**Background**

We supply drive units to builders of small legged robots and arms, who fit them into their own limbs. They want a closed geared servo joint: electric motor, reduction gear, position sensing and drive electronics in one body, ready to bolt between two links.

**Goals**

- Torque 5 N m rated, 15 N m peak; speed 330 degrees/s at rated torque; turning endlessly both ways.
- Carry 2.5 kg on a 200 mm link, and withstand 75 N along the joint's axis at that link's end.
- Lost motion at the output at most 30 arcminutes.
- Know the output angle after two weeks without supply.
- Motor and electronics replaceable without unbolting either link.
- Works cost at most €190 at 1,500 a year.

**Constraints**

- At most 52 mm across, 85 mm long over everything, and 450 g.
- Fixed link: eight M2.5 screws on a 41 mm circle, against a flat face.
- Moving link: six M3 screws on a 25 mm circle, and three reamed 4 mm holes on a 20.7 mm circle, 3.2 mm deep, midway between screws.
- Supply 24 V, 43 W at rated load, with CAN. The harness has XT30 (2+2) plugs, and each joint passes up to 8.5 A to the next. Nothing may stand out of the rear face.
- Dry indoor use at 25 °C. The fixed link is aluminium with 0.03 m² of surface. Outer surfaces stay below 65 °C at continuous rated load.
- The robot's stop cuts the supply, and a limb may then sink; no holding brake is needed.
- The maker is a medium-sized precision engineering firm. In house or through regular suppliers it has casting, moulding, sheet work, presswork, machining, gear cutting, grinding, heat treatment, printing, plating and electronics assembly.

---

**Fifteen newton metres inside a 41 mm screw circle**

The payload asks for 2.5 × 9.81 × 0.2 = 4.9 N m, so the rated 5 N m just covers it. The structure must take 15 N m of torque, and 75 × 0.2 = 15 N m of tilt. Speed is 55 rpm, so rated output is 5 × 5.76 = 29 W. With 43 W of supply, I can lose 14 W.

The fixed link's circle settles the diameter. An M2.5 thread on 41 mm reaches 43.5 mm; with 1.25 mm of metal outside it, the body is 46 mm. Inside, the threads leave 38.5 mm for the output bearings.

A single 8:1 gear stage would be simplest, but at 90% efficiency it needs 15 / 8 / 0.9 = 2.1 N m from the motor. Two such stages, 64:1 at an estimated 80%, need 0.29 N m, a seventh of that. Dropping a stage frees about 10 mm, and the length limit another 9, so a 10 mm stator stack could grow to 29 mm, and its radius from 17.5 to 20.5 mm. That is 2.9 × 1.37 = 4 times the torque, which isn't enough. I take two planetary stages.

A strain-wave gear would have less lost motion, but it is a specialist purchase, and 30 arcminutes doesn't call for it. The cost aim decides for spur gears that we cut ourselves. Both stages have 12, 36 and 84 teeth of module 0.4, so one hob cuts all suns and planets and one broach profile cuts both rings. Each ratio is 1 + 84/12 = 8.

**The motor and its leads**

An outer rotor puts the air gap at 17.5 mm radius. An inner rotor would need the same 10 mm of teeth and iron outside the gap; even in a 52 mm body that leaves 14.5 mm, and (14.5/17.5)² = 0.69 of the torque per length. The outer rotor wins.

It has 14 magnets round 12 wound teeth. The rotor turns at 55 × 64 = 3,520 rpm. I estimate 168 rpm a volt, so 24 V gives 4,030 rpm free, and 0.049 N m an ampere: with a little for the motor's own drag, 2.1 A rated and 6.3 A peak, for a bridge of 8 A. The stator has 51 laminations of 0.2 mm, because cheaper 0.35 mm sheet would take the supply over 43 W. At 76,500 a year they pay for a stamping die. The steel yoke is 41.6 mm across and runs 0.7 mm clear of the sleeve.

The bell opens to the rear. The stator stands on a carrier behind it, and its leads go straight back through a slot to the board, past nothing that turns. The carrier's rim takes the stator's heat into the sleeve.

**Gears and the tilting load**

At peak each second planet pin carries 15 / (3 × 0.0096) = 521 N. Needle bearings of 4 × 8 × 8, with a static rating of 1,370 N, fit inside the planets. The first stage gives 15 / 8 / 0.9 = 2.1 N m at peak, 72 N a pin, so sintered bushes do. Planet faces are 4 mm wide in the first stage and 8.4 mm in the second. The first carrier has no bearing of its own: it floats with the second sun, so its planets share the load. A small bearing in the output flange steadies the sun's tip.

Suns and planets are 16MnCr5, hobbed, case-hardened and ground in their bores and journals. The rings are broached in 42CrMo4 bought hardened and tempered, so no quench warps the teeth.

For the tilt, 30 × 37 × 4 bearings are the largest thin ones that pass inside the mounting threads. Side by side and back to back they would span 4 + 33.5 × tan 20° = 16.2 mm, and 15 N m would put 926 N on each, against a static rating of 950 N. One at each side of the second planets, with centres 14.8 mm apart, they span 27 mm and carry 556 N. The planets already need that length. The second ring and a picked shim part the outer rings; the flange draws the inner rings together for preload.

Torque leaves through three 4 mm dowels that run from the carrier through the flange into the moving link: 15 / 0.01035 / 3 = 483 N each.

**Shells for 1,500 a year**

The shells are 6061 aluminium, since steel would weigh nearly three times as much. I considered die casting, but every spigot and bearing bore would still need turning, so they are turned from bar and tube, then drilled and milled. Close spigots centre sleeve, middle plate, gear housing and rear cover on one another; the cap is placed by its countersunk screws and a pin. Pins of 2 mm also clock the housing and the sleeve on the middle plate. Eight M2 screws hold the cap, on the link's own circle between its holes; their heads sit 0.25 mm below the face. Under tilt each takes 4 × 15 / (8 × 0.041) = 183 N, or 88 MPa. At peak torque 15 / 0.0205 = 732 N passes round that circle, through the screws' grip, their countersinks and the one pin.

**Power, angle and what happens at a stop**

One round board is clamped between posts on the rear cover and on the stator carrier. A magnet in the rotor's end faces an angle sensor on it, and a turn counter with its own cell keeps count without supply. Two XT30 sockets lie within the cover's face, so joints can be chained; a three-pin socket serves set-up. Three phase leads and two thermistor leads end in plugs on the board, and no cable crosses the output. When the robot cuts the supply, a slowing limb feeds energy back; from 27 V a chopper puts it into 10 ohm on the board. Sensor, counter, cell, CAN transceiver and chopper aren't in the model yet.

**Building it, and getting the motor out again**

The second ring is pressed into the gear housing from the rear and the output stage follows it. Shim, front bearing, cap and flange go on from the front. Then the first stage is turned into mesh, followed by the middle plate with its ring and the bonded sleeve. Stator carrier, rotor, board and cover form one cartridge, which can be run and calibrated in the open. It slides up the sleeve on a pin in a groove and is held by three radial screws. Those three release it for service, with both links still bolted on.

**Check against the brief**

- Size: met, 46 mm of 52 across and 76 mm of 85 over the dowels.
- Mass: estimated at 360 g; to be weighed.
- Rated and peak torque, speed, 43 W: to be tested. The supply has little margin. With 0.35 mm laminations, 28.8 W out plus an estimated 14.4 W lost would be 43.2 W, just over the limit. About 1 W of that loss would be eddy currents in the iron. Laminations of 0.2 mm cost more but cut these to about a third, which saves 0.7 W: 28.8 + 13.7 = 42.5 W. One point less than 80% in the gears would use up nearly all of the 0.5 W left.
- Payload: 4.9 N m against the rated 5; to be tested with it. The 0.095 N m left carries a uniform link of only 97 g, so I must ask the buyer for its mass.
- Tilt: met in the bearings, 556 N against 950. The three flange screws take 15 / (1.5 × 0.0125) = 800 N each, 159 MPa. When the 75 N pushes rearward, the second ring's press holds it, with the middle plate's skirt 0.2 mm behind. The carrier's posts and rear plate are to be tested.
- Lost motion: 0.04 mm a mesh gives 0.04 / 9.6 rad, or 14.3 arcminutes, plus an eighth of that from the first stage: 16. With bearing play I expect about 21; to be tested. If the flange slips under its screws, the dowels' 0.02 mm of room in the carrier adds 0.02 / 10.35 rad, nearly 7 more. If the cap slips too, its pin adds 0.02 / 20.5 rad, making 31, over the limit; the grip of both must be worked out before release.
- Surface temperature: link and shells together shed heat at about 2.2 K/W, so 13.7 W gives 25 + 30 = 55 °C; to be tested.
- Angle memory: the cell, once chosen, should last a month at 4 µA; to be tested.
- Endless turning (no cable to the output), link patterns (eight M2.5 on 41 mm; six M3 on 25 mm; three 4 mm dowels on 20.7 mm, 2.8 mm into holes of 3.2), harness plugs (two XT30 sockets), flush rear face (sockets 0.2 mm inside) and motor service (three screws): met.
- 8.5 A passed on through the board: to be tested, once its copper, not drawn yet, is sized for 8.5 + 1.8 = 10.3 A.
- Cost: not costed; parts, machining and assembly have to be added up against the €190. Shared gear cutters, catalogue bearings and bar-turned shells serve it.

Some weak spots stay open. Only 1.2 mm of aluminium lies under the flange screws' heads, and 0.75 mm between the link's threads and the cap's bearing recess, or 0.45 mm at the recess's chamfered mouth; the stress in both is still to be calculated. The motor plug is rated at 6.5 A, close to the peak current of 6.3 A; if tests show more, it needs a larger one. The second sun's flanks, at an estimated 1,450 MPa at peak, need a life test. In free air, without the aluminium link, the joint can't run continuously at its rating. There is no water seal.

design.py (build123d, millimetres) builds the pieces and their assembly, and ends with product, the parts list, where each made piece names the folder of its shop programs. Its other words: bodies: what moves as one, the first standing still; joins: how the copies of a body hold; joints: a tree, each at 0 in the pose drawn; couples: gears, screws, belts and cables; cables: drawn only; order: each copy with the way it comes from, and how far; show: about six seconds of the product at work; planet: wheels on a carrier; part_of: the larger machine; in_place: wound, tied or threaded where it sits; yearly: how many are made in a year; spec: the ratings, loads, sizes and flows of such a product; drives: what moves each axis; tools: tool points with their payload. Part 1 of 2:

FILE: design.py
"""Slim geared joint actuator: outer-rotor motor, two 8:1 planetary stages, encoder and driver in one tube."""
import math

from build123d import *


# ---------------------------------------------------------------- outside
BODY_D = 46
COVER_RIM, SLEEVE_L, PLATE_RIM, HOUSING_L, CAP_T = 1.5, 40.5, 2.5, 23.5, 4
FLANGE_D, FLANGE_PROUD, FLANGE_EDGE = 34, 1.2, 0.5
CAP_BORE = 35
MOUNT_PCD, MOUNT_HOLES, MOUNT_THREAD = 41, 8, 2.5  # face for the fixed link: 8 x M2.5
LOAD_PCD, LOAD_HOLES, LOAD_THREAD = 25, 6, 3  # face for the moving link: 6 x M3
DOWEL_PCD, DOWEL_D, DOWEL_L, DOWEL_PROUD = 20.7, 4, 10, 2.8  # ISO 8734
CENTRE_BORE, CENTRE_MOUTH, CENTRE_SINK = 9, 12, 0.8
FLANGE_CLEAR, FLANGE_CBORE, FLANGE_CBORE_DEPTH = 3.2, 6, 3  # for ISO 4762 M3
SMALL_THREAD, SMALL_CLEAR, CSK_D, CSK_HEAD, CSK_LAND = 2, 2.2, 4.3, 3.8, 0.1  # ISO 7046 and ISO 14581, M2
CAP_CSK_D = 4.5  # ISO 15065, M2: the tallest head stays under the face that the fixed link bolts to
FRONT_ROW, FRONT_ROW_UP = 4, 3.5  # radial screws above the middle plate's rim
REAR_ROW, REAR_ROW_UP = 3, 3  # radial screws above the rear cover's rim
SIDE_TURN, OUTPUT_TURN = -11.25, -6  # of the motor and of the output, against the mounting holes
EDGE, LEAD = 0.2, 0.3  # broken edge, lead-in chamfer

# ---------------------------------------------------------------- fits and spigots
SLIP, PRESS, BOND, RING_PRESS = 0.04, 0.04, 0.06, 0.05  # on the diameter
PIN_SLIP, PIN_PRESS, SEAT_PRESS, SEAT_SLIP = 0.02, 0.02, 0.01, 0.01  # pins and bearings are bought, so the made piece carries the fit
SPIGOT_D, SKIRT_L, PLATE_SPIGOT_L, COVER_SPIGOT_L, SPIGOT_ROOM = 43, 5.5, 5.2, 5.5, 0.2
PIN_D, PIN_L = 2, 6  # clocking pins, ISO 8734 m6, captive in their H7 holes
CAP_PIN_ANGLE, CAP_PIN_IN, PIN_ROOM = 101.25, 2.4, 0.8
SKIRT_PIN_R, SKIRT_PIN_ANGLE, SKIRT_PIN_FLOOR = 21.2, 45, 0.8  # a round key between the middle plate and the gear housing
GROOVE_R, GROOVE_ANGLE, SLEEVE_PIN_PROUD = 22.1, 300, 0.5  # the sleeve's groove clocks it on the middle plate, and the motor in it
CAP_SCREW_L, CAP_TAP_DEPTH, SIDE_SCREW_L = 8, 5, 4
PITCH, TAP_ROOM = {2: 0.4, 2.5: 0.45, 3: 0.5}, 1
DOWEL_ROOM = 0.8  # under the output dowels, in their blind holes, so that the flange seats on the carrier

# ---------------------------------------------------------------- bearings: bore, outside, width
# The output bearings stand back to back, 14.8 apart, with the second ring between their outer rings. The flange and the rear plate's collar draw
# the inner rings together, so the preload runs through the balls. At their contact angle of 20 degrees the pair spans 27: the payload's 4.9 N m
# of tilt is 180 N on each, and 15 N m is 560 N, against a static rating of 950 N.
OUTPUT_BEARING = (30, 37, 4)  # 6706-2RS, C3; on journals js5, in seats H6
BEARING_SHIM = (35, 37, 0.2)  # lies in the housing's bore under the front outer ring; picked from 0.2 to 0.6, in steps of 0.01, for a preload of 50 to 100 N
# The thinnest shim is drawn, with bearings of full width and without play
CENTRE_BEARING = (3, 10, 4)  # 623-2RS
ROTOR_BEARING, ROTOR_BEARING_FLANGE = (8, 12, 3.5), (13.6, 0.8)  # MF128ZZ
NEEDLE_BEARING = NEEDLE_BEARING_BORE, NEEDLE_BEARING_OD, NEEDLE_BEARING_L = 4, 8, 8  # HK0408: its cup is the raceway; 520 N at peak, of a static rating of 1370 N
NEEDLE_BEARING_NEEDLE, NEEDLE_BEARING_N, NEEDLE_BEARING_WALL, CUP_SUNK = 1.5, 8, 0.5, 0.2
THRUST_WASHER = (4, 10, 0.3)
BUSH = (3, 6, 4)
SHIM = (3, 6, 0.5)  # DIN 988
CAP_SEAT, CAP_PLAY, INNER_SHOULDER_D, SHOULDER_RELIEF, COLLAR_T = 1, 0.4, 31.6, 0.3, 0.8
OUTPUT_JOURNAL_D = OUTPUT_BEARING[0]
CENTRE_SEAT_D, CUP_SEAT_D, ROTOR_SEAT_D = (size[1] - SEAT_PRESS for size in (CENTRE_BEARING, NEEDLE_BEARING, ROTOR_BEARING))
SUN_JOURNAL_D, SPINDLE_D = CENTRE_BEARING[0] - PIN_SLIP, ROTOR_BEARING[0] - SEAT_SLIP  # both slide in their bearings

# ---------------------------------------------------------------- gearing
# The second sun's flanks bear 840 MPa at rated torque and 1450 at peak; it floats with the first carrier, so that its three planets share the load.
MODULE, PRESSURE_ANGLE, SHIFT, BACKLASH = 0.4, 20, 0.4, 0.02  # each gear's teeth are thinned by BACKLASH
SUN_Z, PLANET_Z, RING_Z, PLANETS = 12, 36, 84, 3
STAGE = 1 + RING_Z / SUN_Z
ORBIT = MODULE * (SUN_Z + PLANET_Z) / 2
SUN_TIP_D, PLANET_TIP_D = 5.8, MODULE * (PLANET_Z + 2 - 2 * SHIFT)  # the suns' tips are cut back to a land of 0.2, which keeps a tough core
RING_D, RING_TIP_D, RING_RELIEF_D, RING_RELIEF = OUTPUT_BEARING[1], 32.8, 35.2, 0.6
SECOND_RING_D, RING_NOSE_L, RING_MOUTH = 39.4, 3.6, 0.3  # a rim of 2.6 behind the teeth; its nose passes inside the cap screws
FIRST_FACE, SECOND_FACE, END_PLAY = BUSH[2], NEEDLE_BEARING[2] + 2 * CUP_SUNK, 0.1
FIRST_GAP, SECOND_GAP = FIRST_FACE + 2 * (SHIM[2] + END_PLAY), SECOND_FACE + 2 * (THRUST_WASHER[2] + END_PLAY)
FIRST_RING_L = 5
FIRST_PIN_D, FIRST_PIN_L, SECOND_PIN_D, SECOND_PIN_L = BUSH[0], 10, NEEDLE_BEARING[0], 17.8
CARRIER_T, PLANET_POCKET_D, POST_INNER_D = 4.8, 15.6, 14
POST_PILOT_D, POST_LIP = 27, 1.2  # lips on the posts centre the rear plate
POST_SCREW_PCD, POST_THREAD, POST_SCREW_L, POST_TAP_DEPTH = 21.4, 2.5, 6, 5.5
POST_CLEAR, POST_CBORE, POST_CBORE_DEPTH = 2.7, 4.8, 2.6
REAR_PLATE_T, REAR_PLATE_BORE, REAR_BEARING_DOWN = 4, 12, 0.8
FLANGE_BOSS_D, FLANGE_BOSS_L, FLANGE_SCREW_L = 13, 2.2, 5
FIRST_CARRIER_D, FIRST_CARRIER_T, FIRST_HUB_D, FIRST_HUB_L, CARRIER_CLEAR = 25.4, 3, 10, 4.2, 0.5
CARRIER_RING_T, CARRIER_RING_BORE = 1.9, 13
CARRIER_FLOAT = 0.2  # at each end of the second sun: to the centre bearing, and to the pip on the rotor shaft
SPLINE_D, SUN_COLLAR_D, PIP_D, PIP_L = 5.3, 4, 2, 0.3
GEAR_FLOOR_D, PLATE_WEB, GREASE_GAP = 28, 3, 0.2

# ---------------------------------------------------------------- motor
# The stator stands on a carrier of its own behind the rotor, whose bell opens to the rear, so no lead passes anything that turns.
STATOR_D, STATOR_BORE, STATOR_FLAT, SLOTS, LAMINATIONS, LAMINATION_T = 35, 15, 7, 12, 51, 0.2
BACK_IRON_D, TOOTH_W, SHOE_D, SLOT_MOUTH = 18.4, 2.6, 32.6, 1.8
COIL_FROM, COIL_TO, COIL_GAP, COIL_END, CROSSOVER_R, CROSSOVER_W, CROSSOVER_H = 9.8, 15.4, 0.25, 2, 10.2, 2.6, 1
STACK_L = LAMINATIONS * LAMINATION_T
BOSS_SHOULDER_D, BOSS_SHOULDER_L, BULKHEAD_T = 18, 4, 3
GUARD_BORE, GUARD_D, GUARD_UP = 15.6, 17.6, 2.4  # a collar round the spindle's end and its circlip
AIR_GAP, POLES, MAGNET_T, MAGNET_L, MAGNET_ARC = 0.3, 14, 1.2, 10, 21
YOKE_T = 1.8  # it carries half a pole's flux under 1.7 T, and runs 0.7 clear of the sleeve
YOKE_BORE = STATOR_D + 2 * (AIR_GAP + MAGNET_T)
YOKE_D = YOKE_BORE + 2 * YOKE_T
ROTOR_CLEAR, HUB_D, HUB_WEB, HUB_RIM, HUB_NOSE_D, HUB_NOSE_L, HUB_SHOULDER_D = 0.8, 40.6, 2.5, 0.8, 8, 6, 9.4
CROWN_BORE, NOTCH_W, NOTCH_DEPTH = 35.8, 7, 1.2  # the hub's crown has a notch for each magnet
HUB_WINDOWS, HUB_WINDOW_D, HUB_WINDOW_PCD = 6, 8, 24
SHANK_D, SHANK_L = 4, 9
WAVE_WASHER, WAVE_T = (8.1, 10, 0.6), 0.15
CIRCLIP_T, CIRCLIP_GROOVE_D, CIRCLIP_GROOVE_W, CIRCLIP_EDGE = 0.8, 7.6, 0.9, 0.8  # DIN 471
ENCODER_MAGNET, ENCODER_MAGNET_PROUD, ENCODER_UP = (6, 2.5), 0.3, 2.8  # its face stands 1.2 over the angle sensor

# ---------------------------------------------------------------- electrics and rear cover
BOARD_D, BOARD_T, BOARD_POST_PCD, BOARD_POST_D, BOARD_SCREW_L, BOARD_TAP_DEPTH = 41, 1.6, 34.6, 5.5, 12, 6
BOARD_POST_ANGLES = [100, 210, 330]  # uneven, so that stator carrier, board and cover go together one way only
POST_SPIGOT_D, POST_SPIGOT_L, POST_SPIGOT_PLAY = 3.5, 2.6, 0.06  # they pass through the board into the cover
COVER_FLOOR, COVER_POCKET_D, COVER_CORNER, OPENING_PLAY, OPENING_CORNER = 1.5, 37, 1.7, 0.5, 1.3
BUS_SOCKET, BUS_SOCKETS_AT = (5.4, 14.4, 7.8), [(-10.5, 3), (10.5, 3)]  # XT30 (2+2)
BUS_POWER_PINS, BUS_CAN_PINS = [(0, -4.6), (0, 0.4)], [(-1, 5.2), (1, 5.2)]
SETUP_SOCKET, SETUP_SOCKET_AT = (7.9, 4.5, 6), (0, 11.4)  # JST B3B-PH-K
MOTOR_SOCKET, MOTOR_SOCKET_AT, MOTOR_PITCH = (7.6, 12, 2), (-5.1, -10), 2  # Molex Pico-Lock 2.0
SENSOR_SOCKET, SENSOR_SOCKET_AT, SENSOR_PITCH = (4.3, 4, 2.9), (-15.8, -0.5), 1  # JST SH
BRIDGE, BRIDGE_AT = (7, 5, 0.9), (0, -11)  # VQFN-40
PAD, PAD_SQUEEZE = (8, 6, 1.5), 0.3
PHASE_WIRE_D, SENSOR_WIRE_D, LEADS_UP = 1.1, 0.5, 2.7
LEAD_SLOT, LEAD_SLOT_R, LEAD_ANGLE = (11.2, 4), 14.8, 50  # the motor plug passes through it
THERMISTOR = (1.2, 2.5)

# ---------------------------------------------------------------- heights above the floor
Z_SLEEVE = COVER_RIM
Z_PLATE = Z_SLEEVE + SLEEVE_L
Z_HOUSING = Z_PLATE + PLATE_RIM
Z_CAP = Z_HOUSING + HOUSING_L
Z_OUTPUT = Z_CAP + CAP_T + FLANGE_PROUD
Z_FLANGE = Z_CAP + CAP_SEAT
Z_DOWEL = Z_OUTPUT + DOWEL_PROUD - DOWEL_L
Z_FRONT_BEARING = Z_FLANGE - OUTPUT_BEARING[2]
Z_BEARING_SHIM = Z_FRONT_BEARING - BEARING_SHIM[2]
Z_CARRIER = Z_FLANGE - CARRIER_T
Z_POSTS = Z_CARRIER - SECOND_GAP
Z_REAR_PLATE = Z_POSTS - REAR_PLATE_T
Z_REAR_BEARING = Z_POSTS - REAR_BEARING_DOWN - OUTPUT_BEARING[2]
Z_CENTRE_BEARING = Z_FLANGE - CENTRE_BEARING[2] / 2
Z_FIRST_CARRIER = Z_REAR_PLATE - CARRIER_CLEAR - FIRST_CARRIER_T
Z_FIRST_RING = Z_FIRST_CARRIER - SHOULDER_RELIEF - FIRST_RING_L
Z_CARRIER_RING = Z_FIRST_CARRIER - FIRST_GAP - CARRIER_RING_T
Z_SECOND_SUN = Z_FIRST_CARRIER + FIRST_CARRIER_T + FIRST_HUB_L
Z_HUB = Z_PLATE - PLATE_SPIGOT_L - ROTOR_CLEAR
Z_FIRST_SUN = Z_HUB + HUB_NOSE_L
Z_STACK_TOP = Z_HUB - HUB_WEB - ROTOR_CLEAR - COIL_END
Z_STACK = Z_STACK_TOP - STACK_L
Z_YOKE = Z_STACK_TOP - MAGNET_L
Z_CROWN = Z_STACK_TOP - NOTCH_DEPTH
Z_CROSSOVER = Z_STACK - COIL_END - CROSSOVER_H
Z_BULKHEAD = Z_STACK - BOSS_SHOULDER_L - BULKHEAD_T
Z_BOARD = 8
Z_BOARD_TOP = Z_BOARD + BOARD_T
Z_ENCODER_MAGNET = Z_BOARD_TOP + ENCODER_UP
Z_SPINDLE_END = Z_ENCODER_MAGNET + ENCODER_MAGNET_PROUD
Z_CIRCLIP = Z_SPINDLE_END + CIRCLIP_EDGE
Z_WAVE = Z_CIRCLIP + CIRCLIP_T
Z_ROTOR_BEARING = Z_WAVE + WAVE_WASHER[2]
Z_PEDESTAL = Z_BOARD - BRIDGE[2] - PAD[2] + PAD_SQUEEZE
Z_THERMISTOR, Z_LEADS = Z_CROSSOVER + 0.3, Z_BOARD_TOP + LEADS_UP
FLANGE_T, YOKE_L, DOWEL_DEPTH = Z_OUTPUT - Z_FLANGE, Z_HUB - HUB_RIM - Z_YOKE, Z_FLANGE - Z_DOWEL + DOWEL_ROOM
CSK_SUNK, CAP_SUNK = ((d - CSK_HEAD) / 2 - CSK_LAND for d in (CSK_D, CAP_CSK_D))


# ---------------------------------------------------------------- hole patterns
def spaced(count, start=0):
    return [start + k * 360 / count for k in range(count)]


def polar(radius, angle):
    return radius * math.cos(math.radians(angle)), radius * math.sin(math.radians(angle))


def on_circle(diameter, angles):
    return [polar(diameter / 2, a) for a in angles]


PLANET_ANGLES, POST_ANGLES = spaced(PLANETS), spaced(PLANETS, 60)
FRONT_ROW_ANGLES, REAR_ROW_ANGLES = spaced(FRONT_ROW), spaced(REAR_ROW, 30)
MOUNT_AT = on_circle(MOUNT_PCD, spaced(MOUNT_HOLES))
CAP_SCREWS_AT = on_circle(MOUNT_PCD, spaced(MOUNT_HOLES, 180 / MOUNT_HOLES))
CAP_PIN_AT = polar(MOUNT_PCD / 2, CAP_PIN_ANGLE)
SKIRT_PIN_AT, HOUSING_GROOVE_AT = (polar(SKIRT_PIN_R, SKIRT_PIN_ANGLE + turn) for turn in (0, SIDE_TURN))
LOAD_AT = on_circle(LOAD_PCD, spaced(LOAD_HOLES))
FLANGE_SCREWS_AT = on_circle(LOAD_PCD, spaced(PLANETS, 30))
DOWELS_AT = on_circle(DOWEL_PCD, spaced(PLANETS, 90))
PLANETS_AT = on_circle(2 * ORBIT, PLANET_ANGLES)
POST_SCREWS_AT = on_circle(POST_SCREW_PCD, POST_ANGLES)
HUB_WINDOWS_AT = on_circle(HUB_WINDOW_PCD, spaced(HUB_WINDOWS, 30))
BOARD_POSTS_AT = on_circle(BOARD_POST_PCD, BOARD_POST_ANGLES)

# ---------------------------------------------------------------- turned outlines
# Corners are (diameter, height) or (diameter, height, chamfer), from the bottom outward, up, and back inward.
CAP_RECESS = CAP_SEAT + CAP_PLAY
CAP_OUTLINE = [(RING_D, 0, LEAD), (BODY_D, 0, EDGE), (BODY_D, CAP_T, EDGE), (CAP_BORE, CAP_T, LEAD), (CAP_BORE, CAP_RECESS), (RING_D, CAP_RECESS)]

HOUSING_STEP, HOUSING_SEAT = SKIRT_L + SPIGOT_ROOM, Z_BEARING_SHIM - RING_NOSE_L - Z_HOUSING
HOUSING_MOUTH, HOUSING_GROOVE_L = Z_REAR_BEARING + OUTPUT_BEARING[2] - Z_HOUSING, SKIRT_PIN_FLOOR + PIN_L - PLATE_RIM + PIN_ROOM
HOUSING_OUTLINE = [(SPIGOT_D, 0, LEAD), (BODY_D, 0, EDGE), (BODY_D, HOUSING_L, EDGE), (RING_D, HOUSING_L, LEAD), (RING_D, HOUSING_SEAT, LEAD), (SECOND_RING_D, HOUSING_SEAT),
                   (SECOND_RING_D, HOUSING_MOUTH + LEAD), (SECOND_RING_D + RING_MOUTH, HOUSING_MOUTH), (SECOND_RING_D + RING_MOUTH, HOUSING_STEP, LEAD), (SPIGOT_D, HOUSING_STEP)]

PLATE_TOP, PLATE_SEAT, GEAR_FLOOR, PLATE_BORE = PLATE_RIM + SKIRT_L, Z_FIRST_RING - Z_PLATE, PLATE_WEB - PLATE_SPIGOT_L, HUB_NOSE_D + 2 * GREASE_GAP
PLATE_OUTLINE = [(PLATE_BORE, -PLATE_SPIGOT_L, LEAD), (SPIGOT_D - SLIP, -PLATE_SPIGOT_L, LEAD), (SPIGOT_D - SLIP, 0), (BODY_D, 0), (BODY_D, PLATE_RIM), (SPIGOT_D - SLIP, PLATE_RIM),
                 (SPIGOT_D - SLIP, PLATE_TOP, LEAD), (RING_D + RING_MOUTH, PLATE_TOP, LEAD), (RING_D + RING_MOUTH, PLATE_SEAT + FIRST_RING_L + LEAD),
                 (RING_D, PLATE_SEAT + FIRST_RING_L), (RING_D, PLATE_SEAT), (GEAR_FLOOR_D, PLATE_SEAT), (GEAR_FLOOR_D, GEAR_FLOOR), (PLATE_BORE, GEAR_FLOOR)]

SLEEVE_OUTLINE = [(SPIGOT_D, 0, LEAD), (BODY_D, 0, EDGE), (BODY_D, SLEEVE_L, EDGE), (SPIGOT_D, SLEEVE_L, LEAD)]

# The stator carrier's heights count from its posts' ends.
BULKHEAD, STACK_SEAT, BOSS_END = Z_BULKHEAD - Z_BOARD_TOP, Z_STACK - Z_BOARD_TOP, Z_CROWN - ROTOR_BEARING_FLANGE[1] - Z_BOARD_TOP
BULKHEAD_TOP, GUARD_FLOOR = BULKHEAD + BULKHEAD_T, Z_ROTOR_BEARING + ROTOR_BEARING_FLANGE[1] - Z_BOARD_TOP
STATOR_CARRIER_OUTLINE = [(GUARD_BORE, GUARD_UP), (GUARD_D, GUARD_UP), (GUARD_D, BULKHEAD), (SPIGOT_D - SLIP, BULKHEAD, EDGE), (SPIGOT_D - SLIP, BULKHEAD_TOP, LEAD),
                          (BOSS_SHOULDER_D, BULKHEAD_TOP), (BOSS_SHOULDER_D, STACK_SEAT), (STATOR_BORE - BOND, STACK_SEAT), (STATOR_BORE - BOND, BOSS_END, LEAD),
                          (ROTOR_SEAT_D, BOSS_END, LEAD), (ROTOR_SEAT_D, GUARD_FLOOR, LEAD), (GUARD_BORE, GUARD_FLOOR)]

COVER_WALL_TOP = COVER_RIM + COVER_SPIGOT_L
COVER_OUTLINE = [(0, 0), (BODY_D, 0, LEAD), (BODY_D, COVER_RIM), (SPIGOT_D - SLIP, COVER_RIM), (SPIGOT_D - SLIP, COVER_WALL_TOP, LEAD),
                 (BOARD_POST_PCD + BOARD_POST_D, COVER_WALL_TOP), (BOARD_POST_PCD + BOARD_POST_D, Z_BOARD), (0, Z_BOARD)]

CENTRE_SEAT = CENTRE_BEARING[2] / 2
FLANGE_OUTLINE = [(CENTRE_SEAT_D, -FLANGE_BOSS_L, LEAD), (FLANGE_BOSS_D - SLIP, -FLANGE_BOSS_L, LEAD), (FLANGE_BOSS_D - SLIP, 0), (INNER_SHOULDER_D, 0),
                  (INNER_SHOULDER_D, SHOULDER_RELIEF), (FLANGE_D, SHOULDER_RELIEF), (FLANGE_D, FLANGE_T, FLANGE_EDGE), (CENTRE_MOUTH, FLANGE_T),
                  (CENTRE_BORE, FLANGE_T - CENTRE_SINK), (CENTRE_BORE, CENTRE_SEAT), (CENTRE_SEAT_D, CENTRE_SEAT)]

POST_END = -SECOND_GAP - POST_LIP
CARRIER_OUTLINE = [(POST_PILOT_D, POST_END, EDGE), (OUTPUT_JOURNAL_D, POST_END, LEAD), (OUTPUT_JOURNAL_D, CARRIER_T, LEAD), (FLANGE_BOSS_D, CARRIER_T, LEAD),
                   (FLANGE_BOSS_D, 0), (POST_INNER_D, 0), (POST_INNER_D, -SECOND_GAP), (POST_PILOT_D, -SECOND_GAP)]

COLLAR, REBATE, CARRIER_RECESS_D = Z_REAR_BEARING - Z_REAR_PLATE, REAR_PLATE_T - POST_LIP - SPIGOT_ROOM, FIRST_CARRIER_D + 2 * CARRIER_CLEAR
REAR_PLATE_OUTLINE = [(CARRIER_RECESS_D, COLLAR - COLLAR_T, EDGE), (INNER_SHOULDER_D, COLLAR - COLLAR_T, EDGE), (INNER_SHOULDER_D, COLLAR), (OUTPUT_JOURNAL_D, COLLAR),
                      (OUTPUT_JOURNAL_D, REBATE, LEAD), (POST_PILOT_D - SEAT_SLIP, REBATE), (POST_PILOT_D - SEAT_SLIP, REAR_PLATE_T, LEAD),
                      (REAR_PLATE_BORE, REAR_PLATE_T, EDGE), (REAR_PLATE_BORE, 0, EDGE), (CARRIER_RECESS_D, 0)]

SUN_ROOT_D = MODULE * (SUN_Z - 2.5 + 2 * SHIFT)
SPLINE_BORE, SPLINE_L = 4.3, FIRST_CARRIER_T + FIRST_HUB_L
FIRST_CARRIER_OUTLINE = [(SPLINE_BORE, 0), (FIRST_CARRIER_D, 0, EDGE), (FIRST_CARRIER_D, FIRST_CARRIER_T, EDGE), (FIRST_HUB_D, FIRST_CARRIER_T),
                         (FIRST_HUB_D, SPLINE_L, LEAD), (SPLINE_BORE, SPLINE_L, LEAD)]

SECOND_RING_L, RING_SEAT = Z_BEARING_SHIM - Z_REAR_BEARING, OUTPUT_BEARING[2]
RING_SHOULDER, RING_TEETH = SECOND_RING_L - RING_NOSE_L, (RING_SEAT + RING_RELIEF, SECOND_RING_L - RING_RELIEF)
SECOND_RING_OUTLINE = [(RING_D + SEAT_SLIP, 0, LEAD), (SECOND_RING_D + RING_PRESS, 0, EDGE), (SECOND_RING_D + RING_PRESS, RING_SHOULDER, LEAD), (RING_D - PIN_SLIP, RING_SHOULDER),
                       (RING_D - PIN_SLIP, SECOND_RING_L, EDGE), (RING_RELIEF_D, SECOND_RING_L), (RING_RELIEF_D, RING_TEETH[1]), (RING_TIP_D, RING_TEETH[1]),
                       (RING_TIP_D, RING_TEETH[0], LEAD), (RING_RELIEF_D, RING_TEETH[0]), (RING_RELIEF_D, RING_SEAT), (RING_D + SEAT_SLIP, RING_SEAT)]
FIRST_RING_OUTLINE = [(RING_TIP_D, 0, LEAD), (RING_D + RING_PRESS, 0, LEAD), (RING_D + RING_PRESS, FIRST_RING_L, LEAD), (RING_TIP_D, FIRST_RING_L, LEAD)]


def planet_outline(bore, face):
    return [(bore, 0, LEAD), (PLANET_TIP_D, 0, LEAD), (PLANET_TIP_D, face, LEAD), (bore, face, LEAD)]


FIRST_PLANET_OUTLINE, SECOND_PLANET_OUTLINE = planet_outline(BUSH[1], FIRST_FACE), planet_outline(CUP_SEAT_D, SECOND_FACE)

SECOND_SUN_L, SECOND_SUN_NECK, SECOND_SUN_TOP = (z - Z_SECOND_SUN for z in (Z_CARRIER, Z_CENTRE_BEARING - CARRIER_FLOAT, Z_CENTRE_BEARING + CENTRE_BEARING[2]))
SECOND_SUN_OUTLINE = [(0, -SPLINE_L), (SPLINE_D, -SPLINE_L, LEAD), (SPLINE_D, 0), (SUN_TIP_D, 0), (SUN_TIP_D, SECOND_SUN_L, LEAD), (SUN_COLLAR_D, SECOND_SUN_L),
                      (SUN_COLLAR_D, SECOND_SUN_NECK), (SUN_JOURNAL_D, SECOND_SUN_NECK), (SUN_JOURNAL_D, SECOND_SUN_TOP, LEAD), (0, SECOND_SUN_TOP)]

SHAFT_TOP = Z_FIRST_CARRIER - CARRIER_FLOAT - Z_FIRST_SUN
FIRST_SUN_L = SHAFT_TOP - PIP_L
SHAFT_OUTLINE = [(0, -SHANK_L), (SHANK_D + PIN_PRESS, -SHANK_L, LEAD), (SHANK_D + PIN_PRESS, 0), (SUN_TIP_D, 0), (SUN_TIP_D, FIRST_SUN_L, LEAD),
                 (PIP_D + 2 * PIP_L, FIRST_SUN_L), (PIP_D, SHAFT_TOP), (0, SHAFT_TOP)]

YOKE_OUTLINE = [(YOKE_BORE, 0, LEAD), (YOKE_D, 0, EDGE), (YOKE_D, YOKE_L, EDGE), (YOKE_BORE, YOKE_L, LEAD)]

# The hub's heights count from its front face. Its spindle is the rotor's journal, and holds the encoder's magnet.
CROWN_END, SPINDLE_END, HUB_GROOVE = Z_CROWN - Z_HUB, Z_SPINDLE_END - Z_HUB, Z_CIRCLIP - Z_HUB
HUB_POCKET, HUB_FLOOR = Z_ENCODER_MAGNET + ENCODER_MAGNET[1] - Z_HUB, HUB_NOSE_L - SHANK_L - 2 * PIN_ROOM
HUB_RECESS = [(HUB_SHOULDER_D, CROWN_END), (HUB_SHOULDER_D, -HUB_WEB), (CROWN_BORE, -HUB_WEB), (CROWN_BORE, CROWN_END)]
HUB_OUTLINE = [(0, HUB_POCKET), (ENCODER_MAGNET[0] + BOND, HUB_POCKET), (ENCODER_MAGNET[0] + BOND, SPINDLE_END, EDGE), (SPINDLE_D, SPINDLE_END, LEAD), (SPINDLE_D, CROWN_END),
               *HUB_RECESS, (YOKE_BORE - SLIP, CROWN_END, LEAD), (YOKE_BORE - SLIP, -HUB_RIM), (HUB_D, -HUB_RIM), (HUB_D, 0), (HUB_NOSE_D, 0), (HUB_NOSE_D, HUB_NOSE_L, LEAD),
               (SHANK_D, HUB_NOSE_L, LEAD), (SHANK_D, HUB_FLOOR), (0, HUB_FLOOR)]


# ---------------------------------------------------------------- sketches and features that pieces share
def chamfered(outline):
    """The outline as (radius, height) points, with its chamfers cut."""
    corners, points = [Vector(c[0] / 2, c[1]) for c in outline], []
    for k, corner in enumerate(corners):
        if len(outline[k]) > 2:
            points += [corner + (corners[(k + step) % len(corners)] - corner).normalized() * outline[k][2] for step in (-1, 1)]
        else:
            points.append(corner)
    return [(p.X, p.Y) for p in points]


def half_section(outline):
    with BuildSketch(Plane.XZ) as section:
        Polygon(*chamfered(outline), align=None)
    return section.sketch


def tube_outline(bore, outside, length, edge=0.1):
    return [(bore, 0, edge), (outside, 0, edge), (outside, length, edge), (bore, length, edge)]


def at_height(points, z):
    return [(x, y, z) for x, y in points]


def from_below(points, z):
    return [Location((x, y, z), (180, 0, 0)) for x, y in points]


def radial(radius, angles, z):
    """Places round the axis whose z points outward."""
    return [Rot(0, 0, a) * Pos(radius, 0, z) * Rot(0, 90, 0) for a in angles]


def pin_hole(d, depth=None):
    CounterSinkHole(d / 2, d / 2 + LEAD, depth=depth, counter_sink_angle=90)


def blind_thread(d, depth):
    Hole(d / 2, depth)
    Hole((d - PITCH[d]) / 2, depth + TAP_ROOM)


def involute_flank(teeth, shift, thinned, inner, outer, steps):
    """(radius, half angle of the tooth in degrees) along a flank."""
    alpha, pitch = math.radians(PRESSURE_ANGLE), MODULE * teeth / 2
    base = pitch * math.cos(alpha)
    at_base = (MODULE * (math.pi / 2 + 2 * shift * math.tan(alpha)) - thinned) / (2 * pitch) + math.tan(alpha) - alpha
    first, last = (math.sqrt(max((r / base) ** 2 - 1, 0)) for r in (inner, outer))
    rolls = [first + (last - first) * k / steps for k in range(steps + 1)]
    flank = [(base * math.hypot(1, t), math.degrees(at_base - t + math.atan(t))) for t in rolls]
    return [(inner, flank[0][1])] * (inner < base) + flank


def toothed(teeth, flank):
    """A wheel's outline with a tooth on +x."""
    (root, foot), (tip, land) = flank[0], flank[-1]
    edges = []
    for a in spaced(teeth):
        for side in (-1, 1):
            points = [polar(r, a + side * half) for r, half in flank]
            edges += [Edge.make_line(*points[:2])] * (len(points) > 3) + [Edge.make_three_point_arc(*points[-3:])]
        edges.append(Edge.make_three_point_arc(polar(tip, a - land), polar(tip, a), polar(tip, a + land)))
        edges.append(Edge.make_three_point_arc(polar(root, a + foot), polar(root, a + 180 / teeth), polar(root, a + 360 / teeth - foot)))
    return Face(Wire(edges))


def sun_flank(steps=2):
    return involute_flank(SUN_Z, SHIFT, BACKLASH, SUN_ROOT_D / 2, SUN_TIP_D / 2 + 0.01, steps)


def planet_flank(steps=2):
    return involute_flank(PLANET_Z, -SHIFT, BACKLASH, PLANET_TIP_D / 2 - 2.25 * MODULE, PLANET_TIP_D / 2 + 0.01, steps)


def ring_gap_flank(steps=2):
    return involute_flank(RING_Z, -SHIFT, -BACKLASH, RING_TIP_D / 2 - 0.05, MODULE * (RING_Z / 2 + 1.25 - SHIFT), steps)


def spline_flank(steps=2):
    return involute_flank(SUN_Z, SHIFT, BACKLASH + PRESS / 2, SUN_ROOT_D / 2, (SPLINE_D - PRESS / 2) / 2, steps)


def cover_pocket_sketch():
    """The rear cover's hollow, round the board's posts."""
    with BuildSketch() as pocket:
        Circle(COVER_POCKET_D / 2)
        with Locations(*BOARD_POSTS_AT):
            Circle(BOARD_POST_D / 2, mode=Mode.SUBTRACT)
        fillet(pocket.vertices().filter_by(lambda v: abs(math.hypot(v.X, v.Y) - COVER_POCKET_D / 2) < 1e-3 and abs(v.Y) > 1e-3), COVER_CORNER)
    return pocket.sketch


OPENINGS = [(at, size[0] + 2 * OPENING_PLAY, size[1] + 2 * OPENING_PLAY) for at, size in [*[(at, BUS_SOCKET) for at in BUS_SOCKETS_AT], (SETUP_SOCKET_AT, SETUP_SOCKET)]]


def slot_outline():
    """One stator slot, between the teeth at 0 and 360 / SLOTS degrees; it runs out past the rim."""
    half, rim = 180 / SLOTS, STATOR_D / 2 + 0.3
    side = [(r, half - math.degrees(math.asin(TOOTH_W / 2 / r))) for r in (BACK_IRON_D / 2, SHOE_D / 2 - 0.4)]
    side += [(r, math.degrees(math.asin(SLOT_MOUTH / 2 / r))) for r in (SHOE_D / 2 + 0.4, rim)]
    return [polar(r, half - a) for r, a in side] + [polar(r, half + a) for r, a in reversed(side)]


# ---------------------------------------------------------------- shells
def make_front_cap():
    with BuildPart() as cap:
        revolve(half_section(CAP_OUTLINE), Axis.Z)
        with Locations(*at_height(MOUNT_AT, CAP_T)):
            Hole(MOUNT_THREAD / 2)
        with Locations(*at_height(CAP_SCREWS_AT, CAP_T)):
            CounterSinkHole(SMALL_CLEAR / 2, CAP_CSK_D / 2, counter_sink_angle=90)
        with Locations(*from_below([CAP_PIN_AT], 0)):
            pin_hole(PIN_D + PIN_SLIP, CAP_PIN_IN + PIN_ROOM)
    return cap.part


def make_gear_housing():
    with BuildPart() as housing:
        revolve(half_section(HOUSING_OUTLINE), Axis.Z)
        with Locations(*at_height(CAP_SCREWS_AT, HOUSING_L)):
            blind_thread(SMALL_THREAD, CAP_TAP_DEPTH)
        with Locations((*CAP_PIN_AT, HOUSING_L)):
            pin_hole(PIN_D, PIN_L - CAP_PIN_IN + PIN_ROOM)
        with Locations(*from_below([HOUSING_GROOVE_AT], 0)):
            Hole((PIN_D + SLIP) / 2, HOUSING_GROOVE_L)  # groove for the middle plate's pin
        with Locations(*radial(BODY_D / 2, [a + SIDE_TURN for a in FRONT_ROW_ANGLES], FRONT_ROW_UP)):
            CounterSinkHole(SMALL_CLEAR / 2, CSK_D / 2, depth=3, counter_sink_angle=90)
    return housing.part


def make_middle_plate():
    with BuildPart() as plate:
        revolve(half_section(PLATE_OUTLINE), Axis.Z)
        with Locations(*radial(SPIGOT_D / 2, FRONT_ROW_ANGLES, PLATE_RIM + FRONT_ROW_UP)):
            Hole(SMALL_THREAD / 2, 4)
        with Locations(*radial(SPIGOT_D / 2, [GROOVE_ANGLE], -PLATE_SPIGOT_L / 2)):
            Hole(PIN_D / 2, PIN_L - SLEEVE_PIN_PROUD + PIN_ROOM)  # for the pin that clocks the sleeve
        with Locations((*SKIRT_PIN_AT, PLATE_TOP)):
            Hole(PIN_D / 2, PLATE_TOP - SKIRT_PIN_FLOOR)  # for the pin that clocks the gear housing
    return plate.part


def make_motor_sleeve():
    with BuildPart() as sleeve:
        revolve(half_section(SLEEVE_OUTLINE), Axis.Z)
        with BuildSketch():  # groove for the clocking pins
            Rectangle(GROOVE_R, PIN_D + SLIP, align=(Align.MIN, Align.CENTER), rotation=GROOVE_ANGLE)
        extrude(amount=SLEEVE_L, mode=Mode.SUBTRACT)
        with Locations(*radial(BODY_D / 2, REAR_ROW_ANGLES, REAR_ROW_UP)):
            CounterSinkHole(SMALL_CLEAR / 2, CSK_D / 2, depth=3, counter_sink_angle=90)
    return sleeve.part


def make_rear_cover():
    with BuildPart() as cover:
        revolve(half_section(COVER_OUTLINE), Axis.Z)
        with BuildSketch(Plane.XY.offset(COVER_WALL_TOP)):  # only the three posts reach the board
            Circle(BODY_D / 2)
            with Locations(*BOARD_POSTS_AT):
                Circle(BOARD_POST_D / 2, mode=Mode.SUBTRACT)
        extrude(amount=Z_BOARD, mode=Mode.SUBTRACT)
        extrude(Pos(0, 0, COVER_FLOOR) * cover_pocket_sketch(), amount=Z_BOARD, dir=(0, 0, 1), mode=Mode.SUBTRACT)
        with BuildSketch(Plane.XY.offset(COVER_FLOOR)):  # pedestal that cools the bridge
            with Locations(BRIDGE_AT):
                RectangleRounded(*PAD[:2], 1)
        extrude(amount=Z_PEDESTAL - COVER_FLOOR)
        with BuildSketch():  # openings for the sockets
            for at, width, length in OPENINGS:
                with Locations(at):
                    RectangleRounded(width, length, OPENING_CORNER)
        extrude(amount=COVER_FLOOR, mode=Mode.SUBTRACT)
        with Locations(*at_height(BOARD_POSTS_AT, Z_BOARD)):
            pin_hole(POST_SPIGOT_D, POST_SPIGOT_L - BOARD_T + SPIGOT_ROOM)
        with Locations(*from_below(BOARD_POSTS_AT, 0)):
            CounterSinkHole(SMALL_CLEAR / 2, CSK_D / 2, counter_sink_angle=90)
        with Locations(*radial(SPIGOT_D / 2, REAR_ROW_ANGLES, COVER_RIM + REAR_ROW_UP)):
            Hole(SMALL_THREAD / 2, 4)
    return cover.part


# ---------------------------------------------------------------- output and gearing
def make_output_flange():
    with BuildPart() as flange:
        revolve(half_section(FLANGE_OUTLINE), Axis.Z)
        with Locations(*at_height(LOAD_AT, FLANGE_T)):
            CounterSinkHole(LOAD_THREAD / 2, LOAD_THREAD / 2 + EDGE, counter_sink_angle=90)
        with Locations(*at_height(DOWELS_AT, FLANGE_T)):
            pin_hole(DOWEL_D - PIN_PRESS)
        with Locations(*at_height(FLANGE_SCREWS_AT, FLANGE_T)):
            CounterBoreHole(FLANGE_CLEAR / 2, FLANGE_CBORE / 2, FLANGE_CBORE_DEPTH)
    return flange.part


def make_output_carrier():
    with BuildPart() as carrier:
        revolve(half_section(CARRIER_OUTLINE), Axis.Z)
        with BuildSketch():  # the planets' pockets leave three posts
            with PolarLocations(2 * ORBIT, PLANETS):
                SlotCenterToCenter(2 * ORBIT, PLANET_POCKET_D)
        extrude(amount=POST_END, mode=Mode.SUBTRACT)
        with Locations(*at_height(PLANETS_AT, CARRIER_T)):
            pin_hole(SECOND_PIN_D - PIN_PRESS, CARRIER_T)
        with Locations(*at_height(DOWELS_AT, CARRIER_T)):
            pin_hole(DOWEL_D + PIN_SLIP, DOWEL_DEPTH)  # blind: a floor of 1 keeps the dowels off the planets
        with Locations(*at_height(FLANGE_SCREWS_AT, CARRIER_T)):
            Hole(LOAD_THREAD / 2, CARRIER_T)
        with Locations(*from_below(POST_SCREWS_AT, -SECOND_GAP)):
            blind_thread(POST_THREAD, POST_TAP_DEPTH)
    return carrier.part


def make_carrier_rear_plate():
    with BuildPart() as plate:
        revolve(half_section(REAR_PLATE_OUTLINE), Axis.Z)
        with Locations(*at_height(PLANETS_AT, REAR_PLATE_T)):
            pin_hole(SECOND_PIN_D + PIN_SLIP, REAR_PLATE_T)
        with Locations(*from_below(POST_SCREWS_AT, 0)):
            CounterBoreHole(POST_CLEAR / 2, POST_CBORE / 2, POST_CBORE_DEPTH)
    return plate.part


def make_second_ring_gear():
    """It seats the rear output bearing. Its outside has a straight knurl, which takes the ring's 13 N m at 11 MPa."""
    with BuildPart() as ring:
        revolve(half_section(SECOND_RING_OUTLINE), Axis.Z)
        extrude(toothed(RING_Z, ring_gap_flank()), amount=SECOND_RING_L, dir=(0, 0, 1), mode=Mode.SUBTRACT)
    return ring.part


def make_first_ring_gear():
    """Its outside has a straight knurl."""
    with BuildPart() as ring:
        revolve(half_section(FIRST_RING_OUTLINE), Axis.Z)
        extrude(toothed(RING_Z, ring_gap_flank()), amount=FIRST_RING_L, dir=(0, 0, 1), mode=Mode.SUBTRACT)
    return ring.part


def planet(outline, face):
    with BuildPart() as wheel:
        revolve(half_section(outline), Axis.Z)
        extrude(toothed(PLANET_Z, planet_flank()), amount=face, dir=(0, 0, 1), mode=Mode.INTERSECT)
    return wheel.part


def make_second_planet():
    return planet(SECOND_PLANET_OUTLINE, SECOND_FACE)


def make_first_planet():
    return planet(FIRST_PLANET_OUTLINE, FIRST_FACE)


def make_second_sun():
    """Its teeth run on, turned down, as the spline that the first carrier drives."""
    with BuildPart() as sun:
        revolve(half_section(SECOND_SUN_OUTLINE), Axis.Z)
        extrude(toothed(SUN_Z, sun_flank()), amount=SECOND_SUN_TOP + 1, both=True, mode=Mode.INTERSECT)
    return sun.part


def make_first_carrier():
    with BuildPart() as carrier:
        revolve(half_section(FIRST_CARRIER_OUTLINE), Axis.Z)
        extrude(toothed(SUN_Z, spline_flank()), amount=SPLINE_L, dir=(0, 0, 1), mode=Mode.SUBTRACT)
        with Locations(*from_below(PLANETS_AT, 0)):
            pin_hole(FIRST_PIN_D - PIN_PRESS)
    return carrier.part


def make_first_carrier_ring():
    with BuildPart() as ring:
        with BuildSketch():
            Circle(FIRST_CARRIER_D / 2)
            Circle(CARRIER_RING_BORE / 2, mode=Mode.SUBTRACT)
            with Locations(*PLANETS_AT):
                Circle((FIRST_PIN_D - PIN_PRESS) / 2, mode=Mode.SUBTRACT)
        extrude(amount=CARRIER_RING_T)
    return ring.part


# ---------------------------------------------------------------- motor
def make_rotor_shaft():
    """The first sun, with a ground and knurled shank that is pressed into the hub."""
    with BuildPart() as shaft:
        revolve(half_section(SHAFT_OUTLINE), Axis.Z)
        extrude(toothed(SUN_Z, sun_flank()), amount=SHANK_L + 1, both=True, mode=Mode.INTERSECT)
    return shaft.part


def make_rotor_hub():
    with BuildPart() as hub:
        revolve(half_section(HUB_OUTLINE), Axis.Z)
        with BuildSketch(Plane.XY.offset(CROWN_END)):
            with PolarLocations(CROWN_BORE / 2, POLES):
                Rectangle(4 * MAGNET_T, NOTCH_W)
        extrude(amount=NOTCH_DEPTH, mode=Mode.SUBTRACT)
        with BuildSketch(Plane.XY.offset(HUB_GROOVE)):
            Circle(SPINDLE_D)
            Circle(CIRCLIP_GROOVE_D / 2, mode=Mode.SUBTRACT)
        extrude(amount=CIRCLIP_GROOVE_W, mode=Mode.SUBTRACT)
        with Locations(*HUB_WINDOWS_AT):
            Hole(HUB_WINDOW_D / 2, HUB_WEB)
    return hub.part


def make_stator_carrier():
    """The motor's end shield: stator and rotor bearings on its boss, the driver board on its posts, and the leads shut in between it and the board."""
    with BuildPart() as carrier:
        revolve(half_section(STATOR_CARRIER_OUTLINE), Axis.Z)
        with BuildSketch():
            with Locations(*BOARD_POSTS_AT):
                Circle(BOARD_POST_D / 2)
        extrude(amount=BULKHEAD)
        with BuildSketch():
            with Locations(*BOARD_POSTS_AT):
                Circle((POST_SPIGOT_D - POST_SPIGOT_PLAY) / 2)
        extrude(amount=-POST_SPIGOT_L)
        with Locations(*from_below(BOARD_POSTS_AT, -POST_SPIGOT_L)):
            blind_thread(SMALL_THREAD, BOARD_TAP_DEPTH)
        with BuildSketch(Plane.XY.offset(BULKHEAD)):
            with Locations(polar(LEAD_SLOT_R, LEAD_ANGLE)):
                SlotOverall(*LEAD_SLOT, rotation=LEAD_ANGLE)
        extrude(amount=BULKHEAD_T, mode=Mode.SUBTRACT)
        with Locations((STATOR_FLAT - BOND / 2, 0, STACK_SEAT)):  # flat that clocks the stator
            Box(2, STATOR_BORE, STACK_L, align=(Align.MIN, Align.CENTER, Align.MIN), mode=Mode.SUBTRACT)
        with Locations(*radial(SPIGOT_D / 2, [GROOVE_ANGLE], BULKHEAD + BULKHEAD_T / 2)):
            Hole(PIN_D / 2, PIN_L - SLEEVE_PIN_PROUD + PIN_ROOM)
    return carrier.part


def make_rotor_yoke():
    with BuildPart() as yoke:
        revolve(half_section(YOKE_OUTLINE), Axis.Z)
    return yoke.part


def make_lamination():
    with BuildPart() as lamination:
        with BuildSketch():
            Circle(STATOR_D / 2)
            Circle(STATOR_BORE / 2, mode=Mode.SUBTRACT)
            with Locations((STATOR_FLAT, 0)):
                Rectangle(1, STATOR_BORE / 2, align=(Align.MIN, Align.CENTER))
            with PolarLocations(0, SLOTS):
                Polygon(*slot_outline(), align=None, mode=Mode.SUBTRACT)
        extrude(amount=LAMINATION_T)
    return lamination.part


def make_winding():
    """Twelve tooth coils, and the ring of crossovers from which the three leads leave."""
    with BuildPart() as coil:
        for r, end in ((COIL_FROM, COIL_END * 0.6), (COIL_TO, COIL_END)):
            width = 2 * (r * math.tan(math.pi / SLOTS) - COIL_GAP)
            with BuildSketch(Plane.YZ.offset(r)):
                RectangleRounded(width, STACK_L + 2 * end, end * 0.9)
        loft()
        Box(STATOR_D, TOOTH_W, STACK_L, mode=Mode.SUBTRACT)
    with BuildPart() as winding:
        with Locations((0, 0, STACK_L / 2)):
            with PolarLocations(0, SLOTS):
                add(coil.part)
        with BuildSketch(Plane.XY.offset(-COIL_END - CROSSOVER_H)):
            Circle(CROSSOVER_R + CROSSOVER_W)
            Circle(CROSSOVER_R, mode=Mode.SUBTRACT)
        extrude(amount=COIL_END / 2 + CROSSOVER_H)
    return winding.part


def make_rotor_magnet():
    with BuildPart() as magnet:
        with BuildSketch(Plane.XZ):
            with Locations((STATOR_D / 2 + AIR_GAP, 0)):
                Rectangle(MAGNET_T - BOND / 2, MAGNET_L, align=(Align.MIN, Align.MIN))
        revolve(axis=Axis.Z, revolution_arc=MAGNET_ARC)
    return magnet.part


def make_encoder_magnet():
    with BuildPart() as magnet:
        Cylinder(ENCODER_MAGNET[0] / 2, ENCODER_MAGNET[1], align=(Align.CENTER, Align.CENTER, Align.MIN))
        chamfer(magnet.edges().filter_by(GeomType.CIRCLE), EDGE)
    return magnet.part


def make_thermistor():
    with BuildPart() as bead:
        Cylinder(THERMISTOR[0] / 2, THERMISTOR[1], rotation=(0, 90, 0))
        fillet(bead.edges().filter_by(GeomType.CIRCLE), LEAD)
    return bead.part


# ---------------------------------------------------------------- bearings
def ball_track(size, play=0):
    """The ring that the balls sweep."""
    bore, outside, width = size
    with BuildPart(mode=Mode.PRIVATE) as track:
        with Locations((0, 0, width / 2)):
            Torus((bore + outside) / 4, 0.16 * (outside - bore) + play)
    return track.part


def inner_ring(size, shoulder):
    with BuildPart() as ring:
        revolve(half_section(tube_outline(size[0], shoulder, size[2])), Axis.Z)
        add(ball_track(size, 0.02), mode=Mode.SUBTRACT)
    return ring.part

def outer_ring(size, shoulder, lip, flange=None):
    """With its balls, and its seals, which lie a little below the rings' faces."""
    _, outside, width = size
    rim = [(outside, width - flange[1]), (flange[0], width - flange[1]), (flange[0], width)] if flange else [(outside, width, 0.1)]
    with BuildPart() as ring:
        revolve(half_section([(shoulder + 0.1, LEAD), (lip, LEAD), (lip, 0), (outside, 0, 0.1), *rim, (lip, width), (lip, width - LEAD), (shoulder + 0.1, width - LEAD)]), Axis.Z)
        add(ball_track(size))
    return ring.part


OUTPUT_RINGS, CENTRE_RINGS, ROTOR_RINGS = (32.2, 34.8), (4.8, 8.6), (9.1, 11.1)  # inner ring's shoulder, outer ring's lip


def make_output_bearing_inner():
    return inner_ring(OUTPUT_BEARING, OUTPUT_RINGS[0])


def make_output_bearing_outer():
    return outer_ring(OUTPUT_BEARING, *OUTPUT_RINGS)


def make_centre_bearing_inner():
    return inner_ring(CENTRE_BEARING, CENTRE_RINGS[0])


def make_centre_bearing_outer():
    return outer_ring(CENTRE_BEARING, *CENTRE_RINGS)


def make_rotor_bearing_inner():
    return inner_ring(ROTOR_BEARING, ROTOR_RINGS[0])


def make_rotor_bearing_outer():
    return outer_ring(ROTOR_BEARING, *ROTOR_RINGS, ROTOR_BEARING_FLANGE)


def make_needle_bearing_cup():
    with BuildPart() as cup:
        Cylinder(NEEDLE_BEARING_OD / 2, NEEDLE_BEARING_L)
        fillet(cup.edges().filter_by(GeomType.CIRCLE), 0.8 * NEEDLE_BEARING_WALL)  # drawn and rolled over
        Cylinder(NEEDLE_BEARING_OD / 2 - NEEDLE_BEARING_WALL, NEEDLE_BEARING_L - 2 * NEEDLE_BEARING_WALL, mode=Mode.SUBTRACT)
        Cylinder(NEEDLE_BEARING_BORE / 2 + 0.2 * NEEDLE_BEARING_NEEDLE, NEEDLE_BEARING_L, mode=Mode.SUBTRACT)  # the lips keep the cage in
    return Pos(0, 0, NEEDLE_BEARING_L / 2) * cup.part


def make_needle_bearing_needles():
    middle, room = (NEEDLE_BEARING_BORE + NEEDLE_BEARING_NEEDLE) / 2, NEEDLE_BEARING_L - 2 * NEEDLE_BEARING_WALL
    with BuildPart() as needles:
        Cylinder(middle + 0.25 * NEEDLE_BEARING_NEEDLE, room - 0.2)  # the cage
        Cylinder(middle - 0.2 * NEEDLE_BEARING_NEEDLE, room, mode=Mode.SUBTRACT)
        with PolarLocations(middle, NEEDLE_BEARING_N):
            Cylinder(NEEDLE_BEARING_NEEDLE / 2 - 0.01, room - 0.4 * NEEDLE_BEARING_NEEDLE - 0.6)
    return Pos(0, 0, NEEDLE_BEARING_L / 2) * needles.part


def make_planet_bush():
    """Its bore is sized with a mandrel after it is pressed in."""
    with BuildPart() as bush:
        revolve(half_section(tube_outline(BUSH[0] + 0.03, BUSH[1] + PIN_PRESS, BUSH[2], EDGE)), Axis.Z)
    return bush.part


def planet_washer(size):
    with BuildPart() as washer:
        with BuildSketch():
            Circle(size[1] / 2)
            Circle(size[0] / 2 + 0.03, mode=Mode.SUBTRACT)
        extrude(amount=size[2])
    return washer.part


def make_shim_ring():
    return planet_washer(SHIM)


def make_thrust_washer():
    return planet_washer(THRUST_WASHER)


def make_bearing_shim():
    with BuildPart() as shim:
        with BuildSketch():
            Circle((BEARING_SHIM[1] - SLIP) / 2)
            Circle(BEARING_SHIM[0] / 2, mode=Mode.SUBTRACT)
        extrude(amount=BEARING_SHIM[2])
    return shim.part


def make_wave_washer():
    """Three waves, drawn at their working height; free, it stands 0.9 high."""
    wave = (WAVE_WASHER[2] - WAVE_T) / 2
    rims = [Edge.make_spline([(*polar(d / 2, a), wave + wave * math.cos(math.radians(3 * a))) for a in spaced(36)], periodic=True) for d in WAVE_WASHER[:2]]
    with BuildPart() as washer:
        extrude(Face.make_surface_from_curves(*rims), amount=WAVE_T, dir=(0, 0, 1))
    return washer.part


# ---------------------------------------------------------------- fasteners
def make_circlip():
    inner, back, lug, lug_w, gap = CIRCLIP_GROOVE_D / 2, 1.5, 3.2, 2.4, 1.8
    across = (gap + lug_w) / 2
    with BuildPart() as clip:
        with BuildSketch():
            with Locations((0, 0.2 * back)):
                Circle(inner + 0.8 * back)
            with Locations((-across, -0.6 * inner), (across, -0.6 * inner)):
                Rectangle(lug_w, inner + lug, align=(Align.CENTER, Align.MAX))
            Circle(inner + lug, mode=Mode.INTERSECT)
            Circle(inner, mode=Mode.SUBTRACT)
            Rectangle(gap, inner + 2 * lug, align=(Align.CENTER, Align.MAX), mode=Mode.SUBTRACT)
            with Locations((-across, -5.4), (across, -5.4)):
                Circle(0.6, mode=Mode.SUBTRACT)
        extrude(amount=CIRCLIP_T)
    return clip.part


def pin(d, length):
    with BuildPart() as dowel:
        revolve(half_section([(0, 0), (d - 0.25, 0), (d, 0.5), (d, length), (0, length)]), Axis.Z)
        fillet(dowel.edges().sort_by(Axis.Z)[-1], 0.1 * d)
    return dowel.part


def make_output_dowel():
    return pin(DOWEL_D, DOWEL_L)


def make_second_planet_pin():
    return pin(SECOND_PIN_D, SECOND_PIN_L)


def make_first_planet_pin():
    return pin(FIRST_PIN_D, FIRST_PIN_L)


def make_clocking_pin():
    return pin(PIN_D, PIN_L)


def cross_recess(top):
    """Size H0, as the body that the punch leaves out."""
    with BuildPart(mode=Mode.PRIVATE) as recess:
        with Locations((0, 0, top)):
            Cone(0.35, 1.1, 1.1, align=(Align.CENTER, Align.CENTER, Align.MAX))
        with BuildSketch(Plane.XY.offset(top)):
            Rectangle(3, 0.55)
            Rectangle(0.55, 3)
            Rectangle(1, 1, rotation=45)
        extrude(amount=-2, mode=Mode.INTERSECT)
    return recess.part


def hexalobular_recess(top):
    """Size T6."""
    with BuildPart(mode=Mode.PRIVATE) as recess:
        with BuildSketch(Plane.XY.offset(top)):
            Circle(1.75 / 2)
            with PolarLocations(0.96, 6):
                Circle(0.33, mode=Mode.SUBTRACT)
        extrude(amount=-0.6)
    return recess.part


CSK_HEAD_L = CSK_LAND + (CSK_HEAD - SMALL_THREAD) / 2


def countersunk_screw(length, recess):
    with BuildPart() as screw:
        revolve(half_section([(0, -length), (SMALL_THREAD, -length, EDGE), (SMALL_THREAD, -CSK_HEAD_L), (CSK_HEAD, -CSK_LAND), (CSK_HEAD, 0), (0, 0)]), Axis.Z)
        add(recess, mode=Mode.SUBTRACT)
    return screw.part


def make_cap_screw():
    return countersunk_screw(CAP_SCREW_L, hexalobular_recess(0))


def make_side_screw():
    return countersunk_screw(SIDE_SCREW_L, cross_recess(0))


def make_board_screw():
    return countersunk_screw(BOARD_SCREW_L, cross_recess(0))


def socket_screw(d, length, head, key):
    with BuildPart() as screw:
        revolve(half_section([(0, -length), (d, -length, 0.12 * d), (d, 0), (head, 0), (head, d, 0.1 * d), (0, d)]), Axis.Z)
        with BuildSketch(Plane.XY.offset(d)):
            RegularPolygon(key / 2, 6, major_radius=False)
        extrude(amount=-0.55 * d, mode=Mode.SUBTRACT)
    return screw.part


def make_flange_screw():
    return socket_screw(LOAD_THREAD, FLANGE_SCREW_L, 5.5, 2.5)


def make_carrier_screw():
    return socket_screw(POST_THREAD, POST_SCREW_L, 4.5, 2)


# ---------------------------------------------------------------- electrics
BUS_POWER_HOLE, BUS_CAN_HOLE, SETUP_HOLE, LEG_L = 1.8, 0.9, 0.75, BOARD_T + 0.8
SETUP_PINS = [(x, 0.55) for x in (-2, 0, 2)]


def shifted(points, by):
    return [(x + by[0], y + by[1]) for x, y in points]


def make_driver_board():
    with BuildPart() as board:
        with BuildSketch():
            Circle(BOARD_D / 2)
            holes = [(BOARD_POSTS_AT, POST_SPIGOT_D), (shifted(SETUP_PINS, SETUP_SOCKET_AT), SETUP_HOLE)]
            for at in BUS_SOCKETS_AT:
                holes += [(shifted(BUS_POWER_PINS, at), BUS_POWER_HOLE), (shifted(BUS_CAN_PINS, at), BUS_CAN_HOLE)]
            for points, d in holes:
                with Locations(*points):
                    Circle(d / 2, mode=Mode.SUBTRACT)
        extrude(amount=BOARD_T)
    return board.part


def make_bus_socket():
    """It hangs under the board; two bevelled corners key the plug."""
    width, length, height = BUS_SOCKET
    with BuildPart() as socket:
        for wall, top, mode in ((0, 0, Mode.ADD), (0.6, -1.8, Mode.SUBTRACT)):
            with BuildSketch(Plane.XY.offset(top)) as shell:
                Rectangle(width - 2 * wall, length - 2 * wall)
                chamfer(shell.vertices().group_by(Axis.Y)[0], 1.4 - wall / 2)
            extrude(amount=-height - top, mode=mode)
        for points, d in ((BUS_POWER_PINS, BUS_POWER_HOLE - 0.2), (BUS_CAN_PINS, BUS_CAN_HOLE - 0.2)):
            with Locations(*at_height(points, LEG_L)):
                Cylinder(d / 2, LEG_L + height - 1, align=(Align.CENTER, Align.CENTER, Align.MAX))
    return socket.part
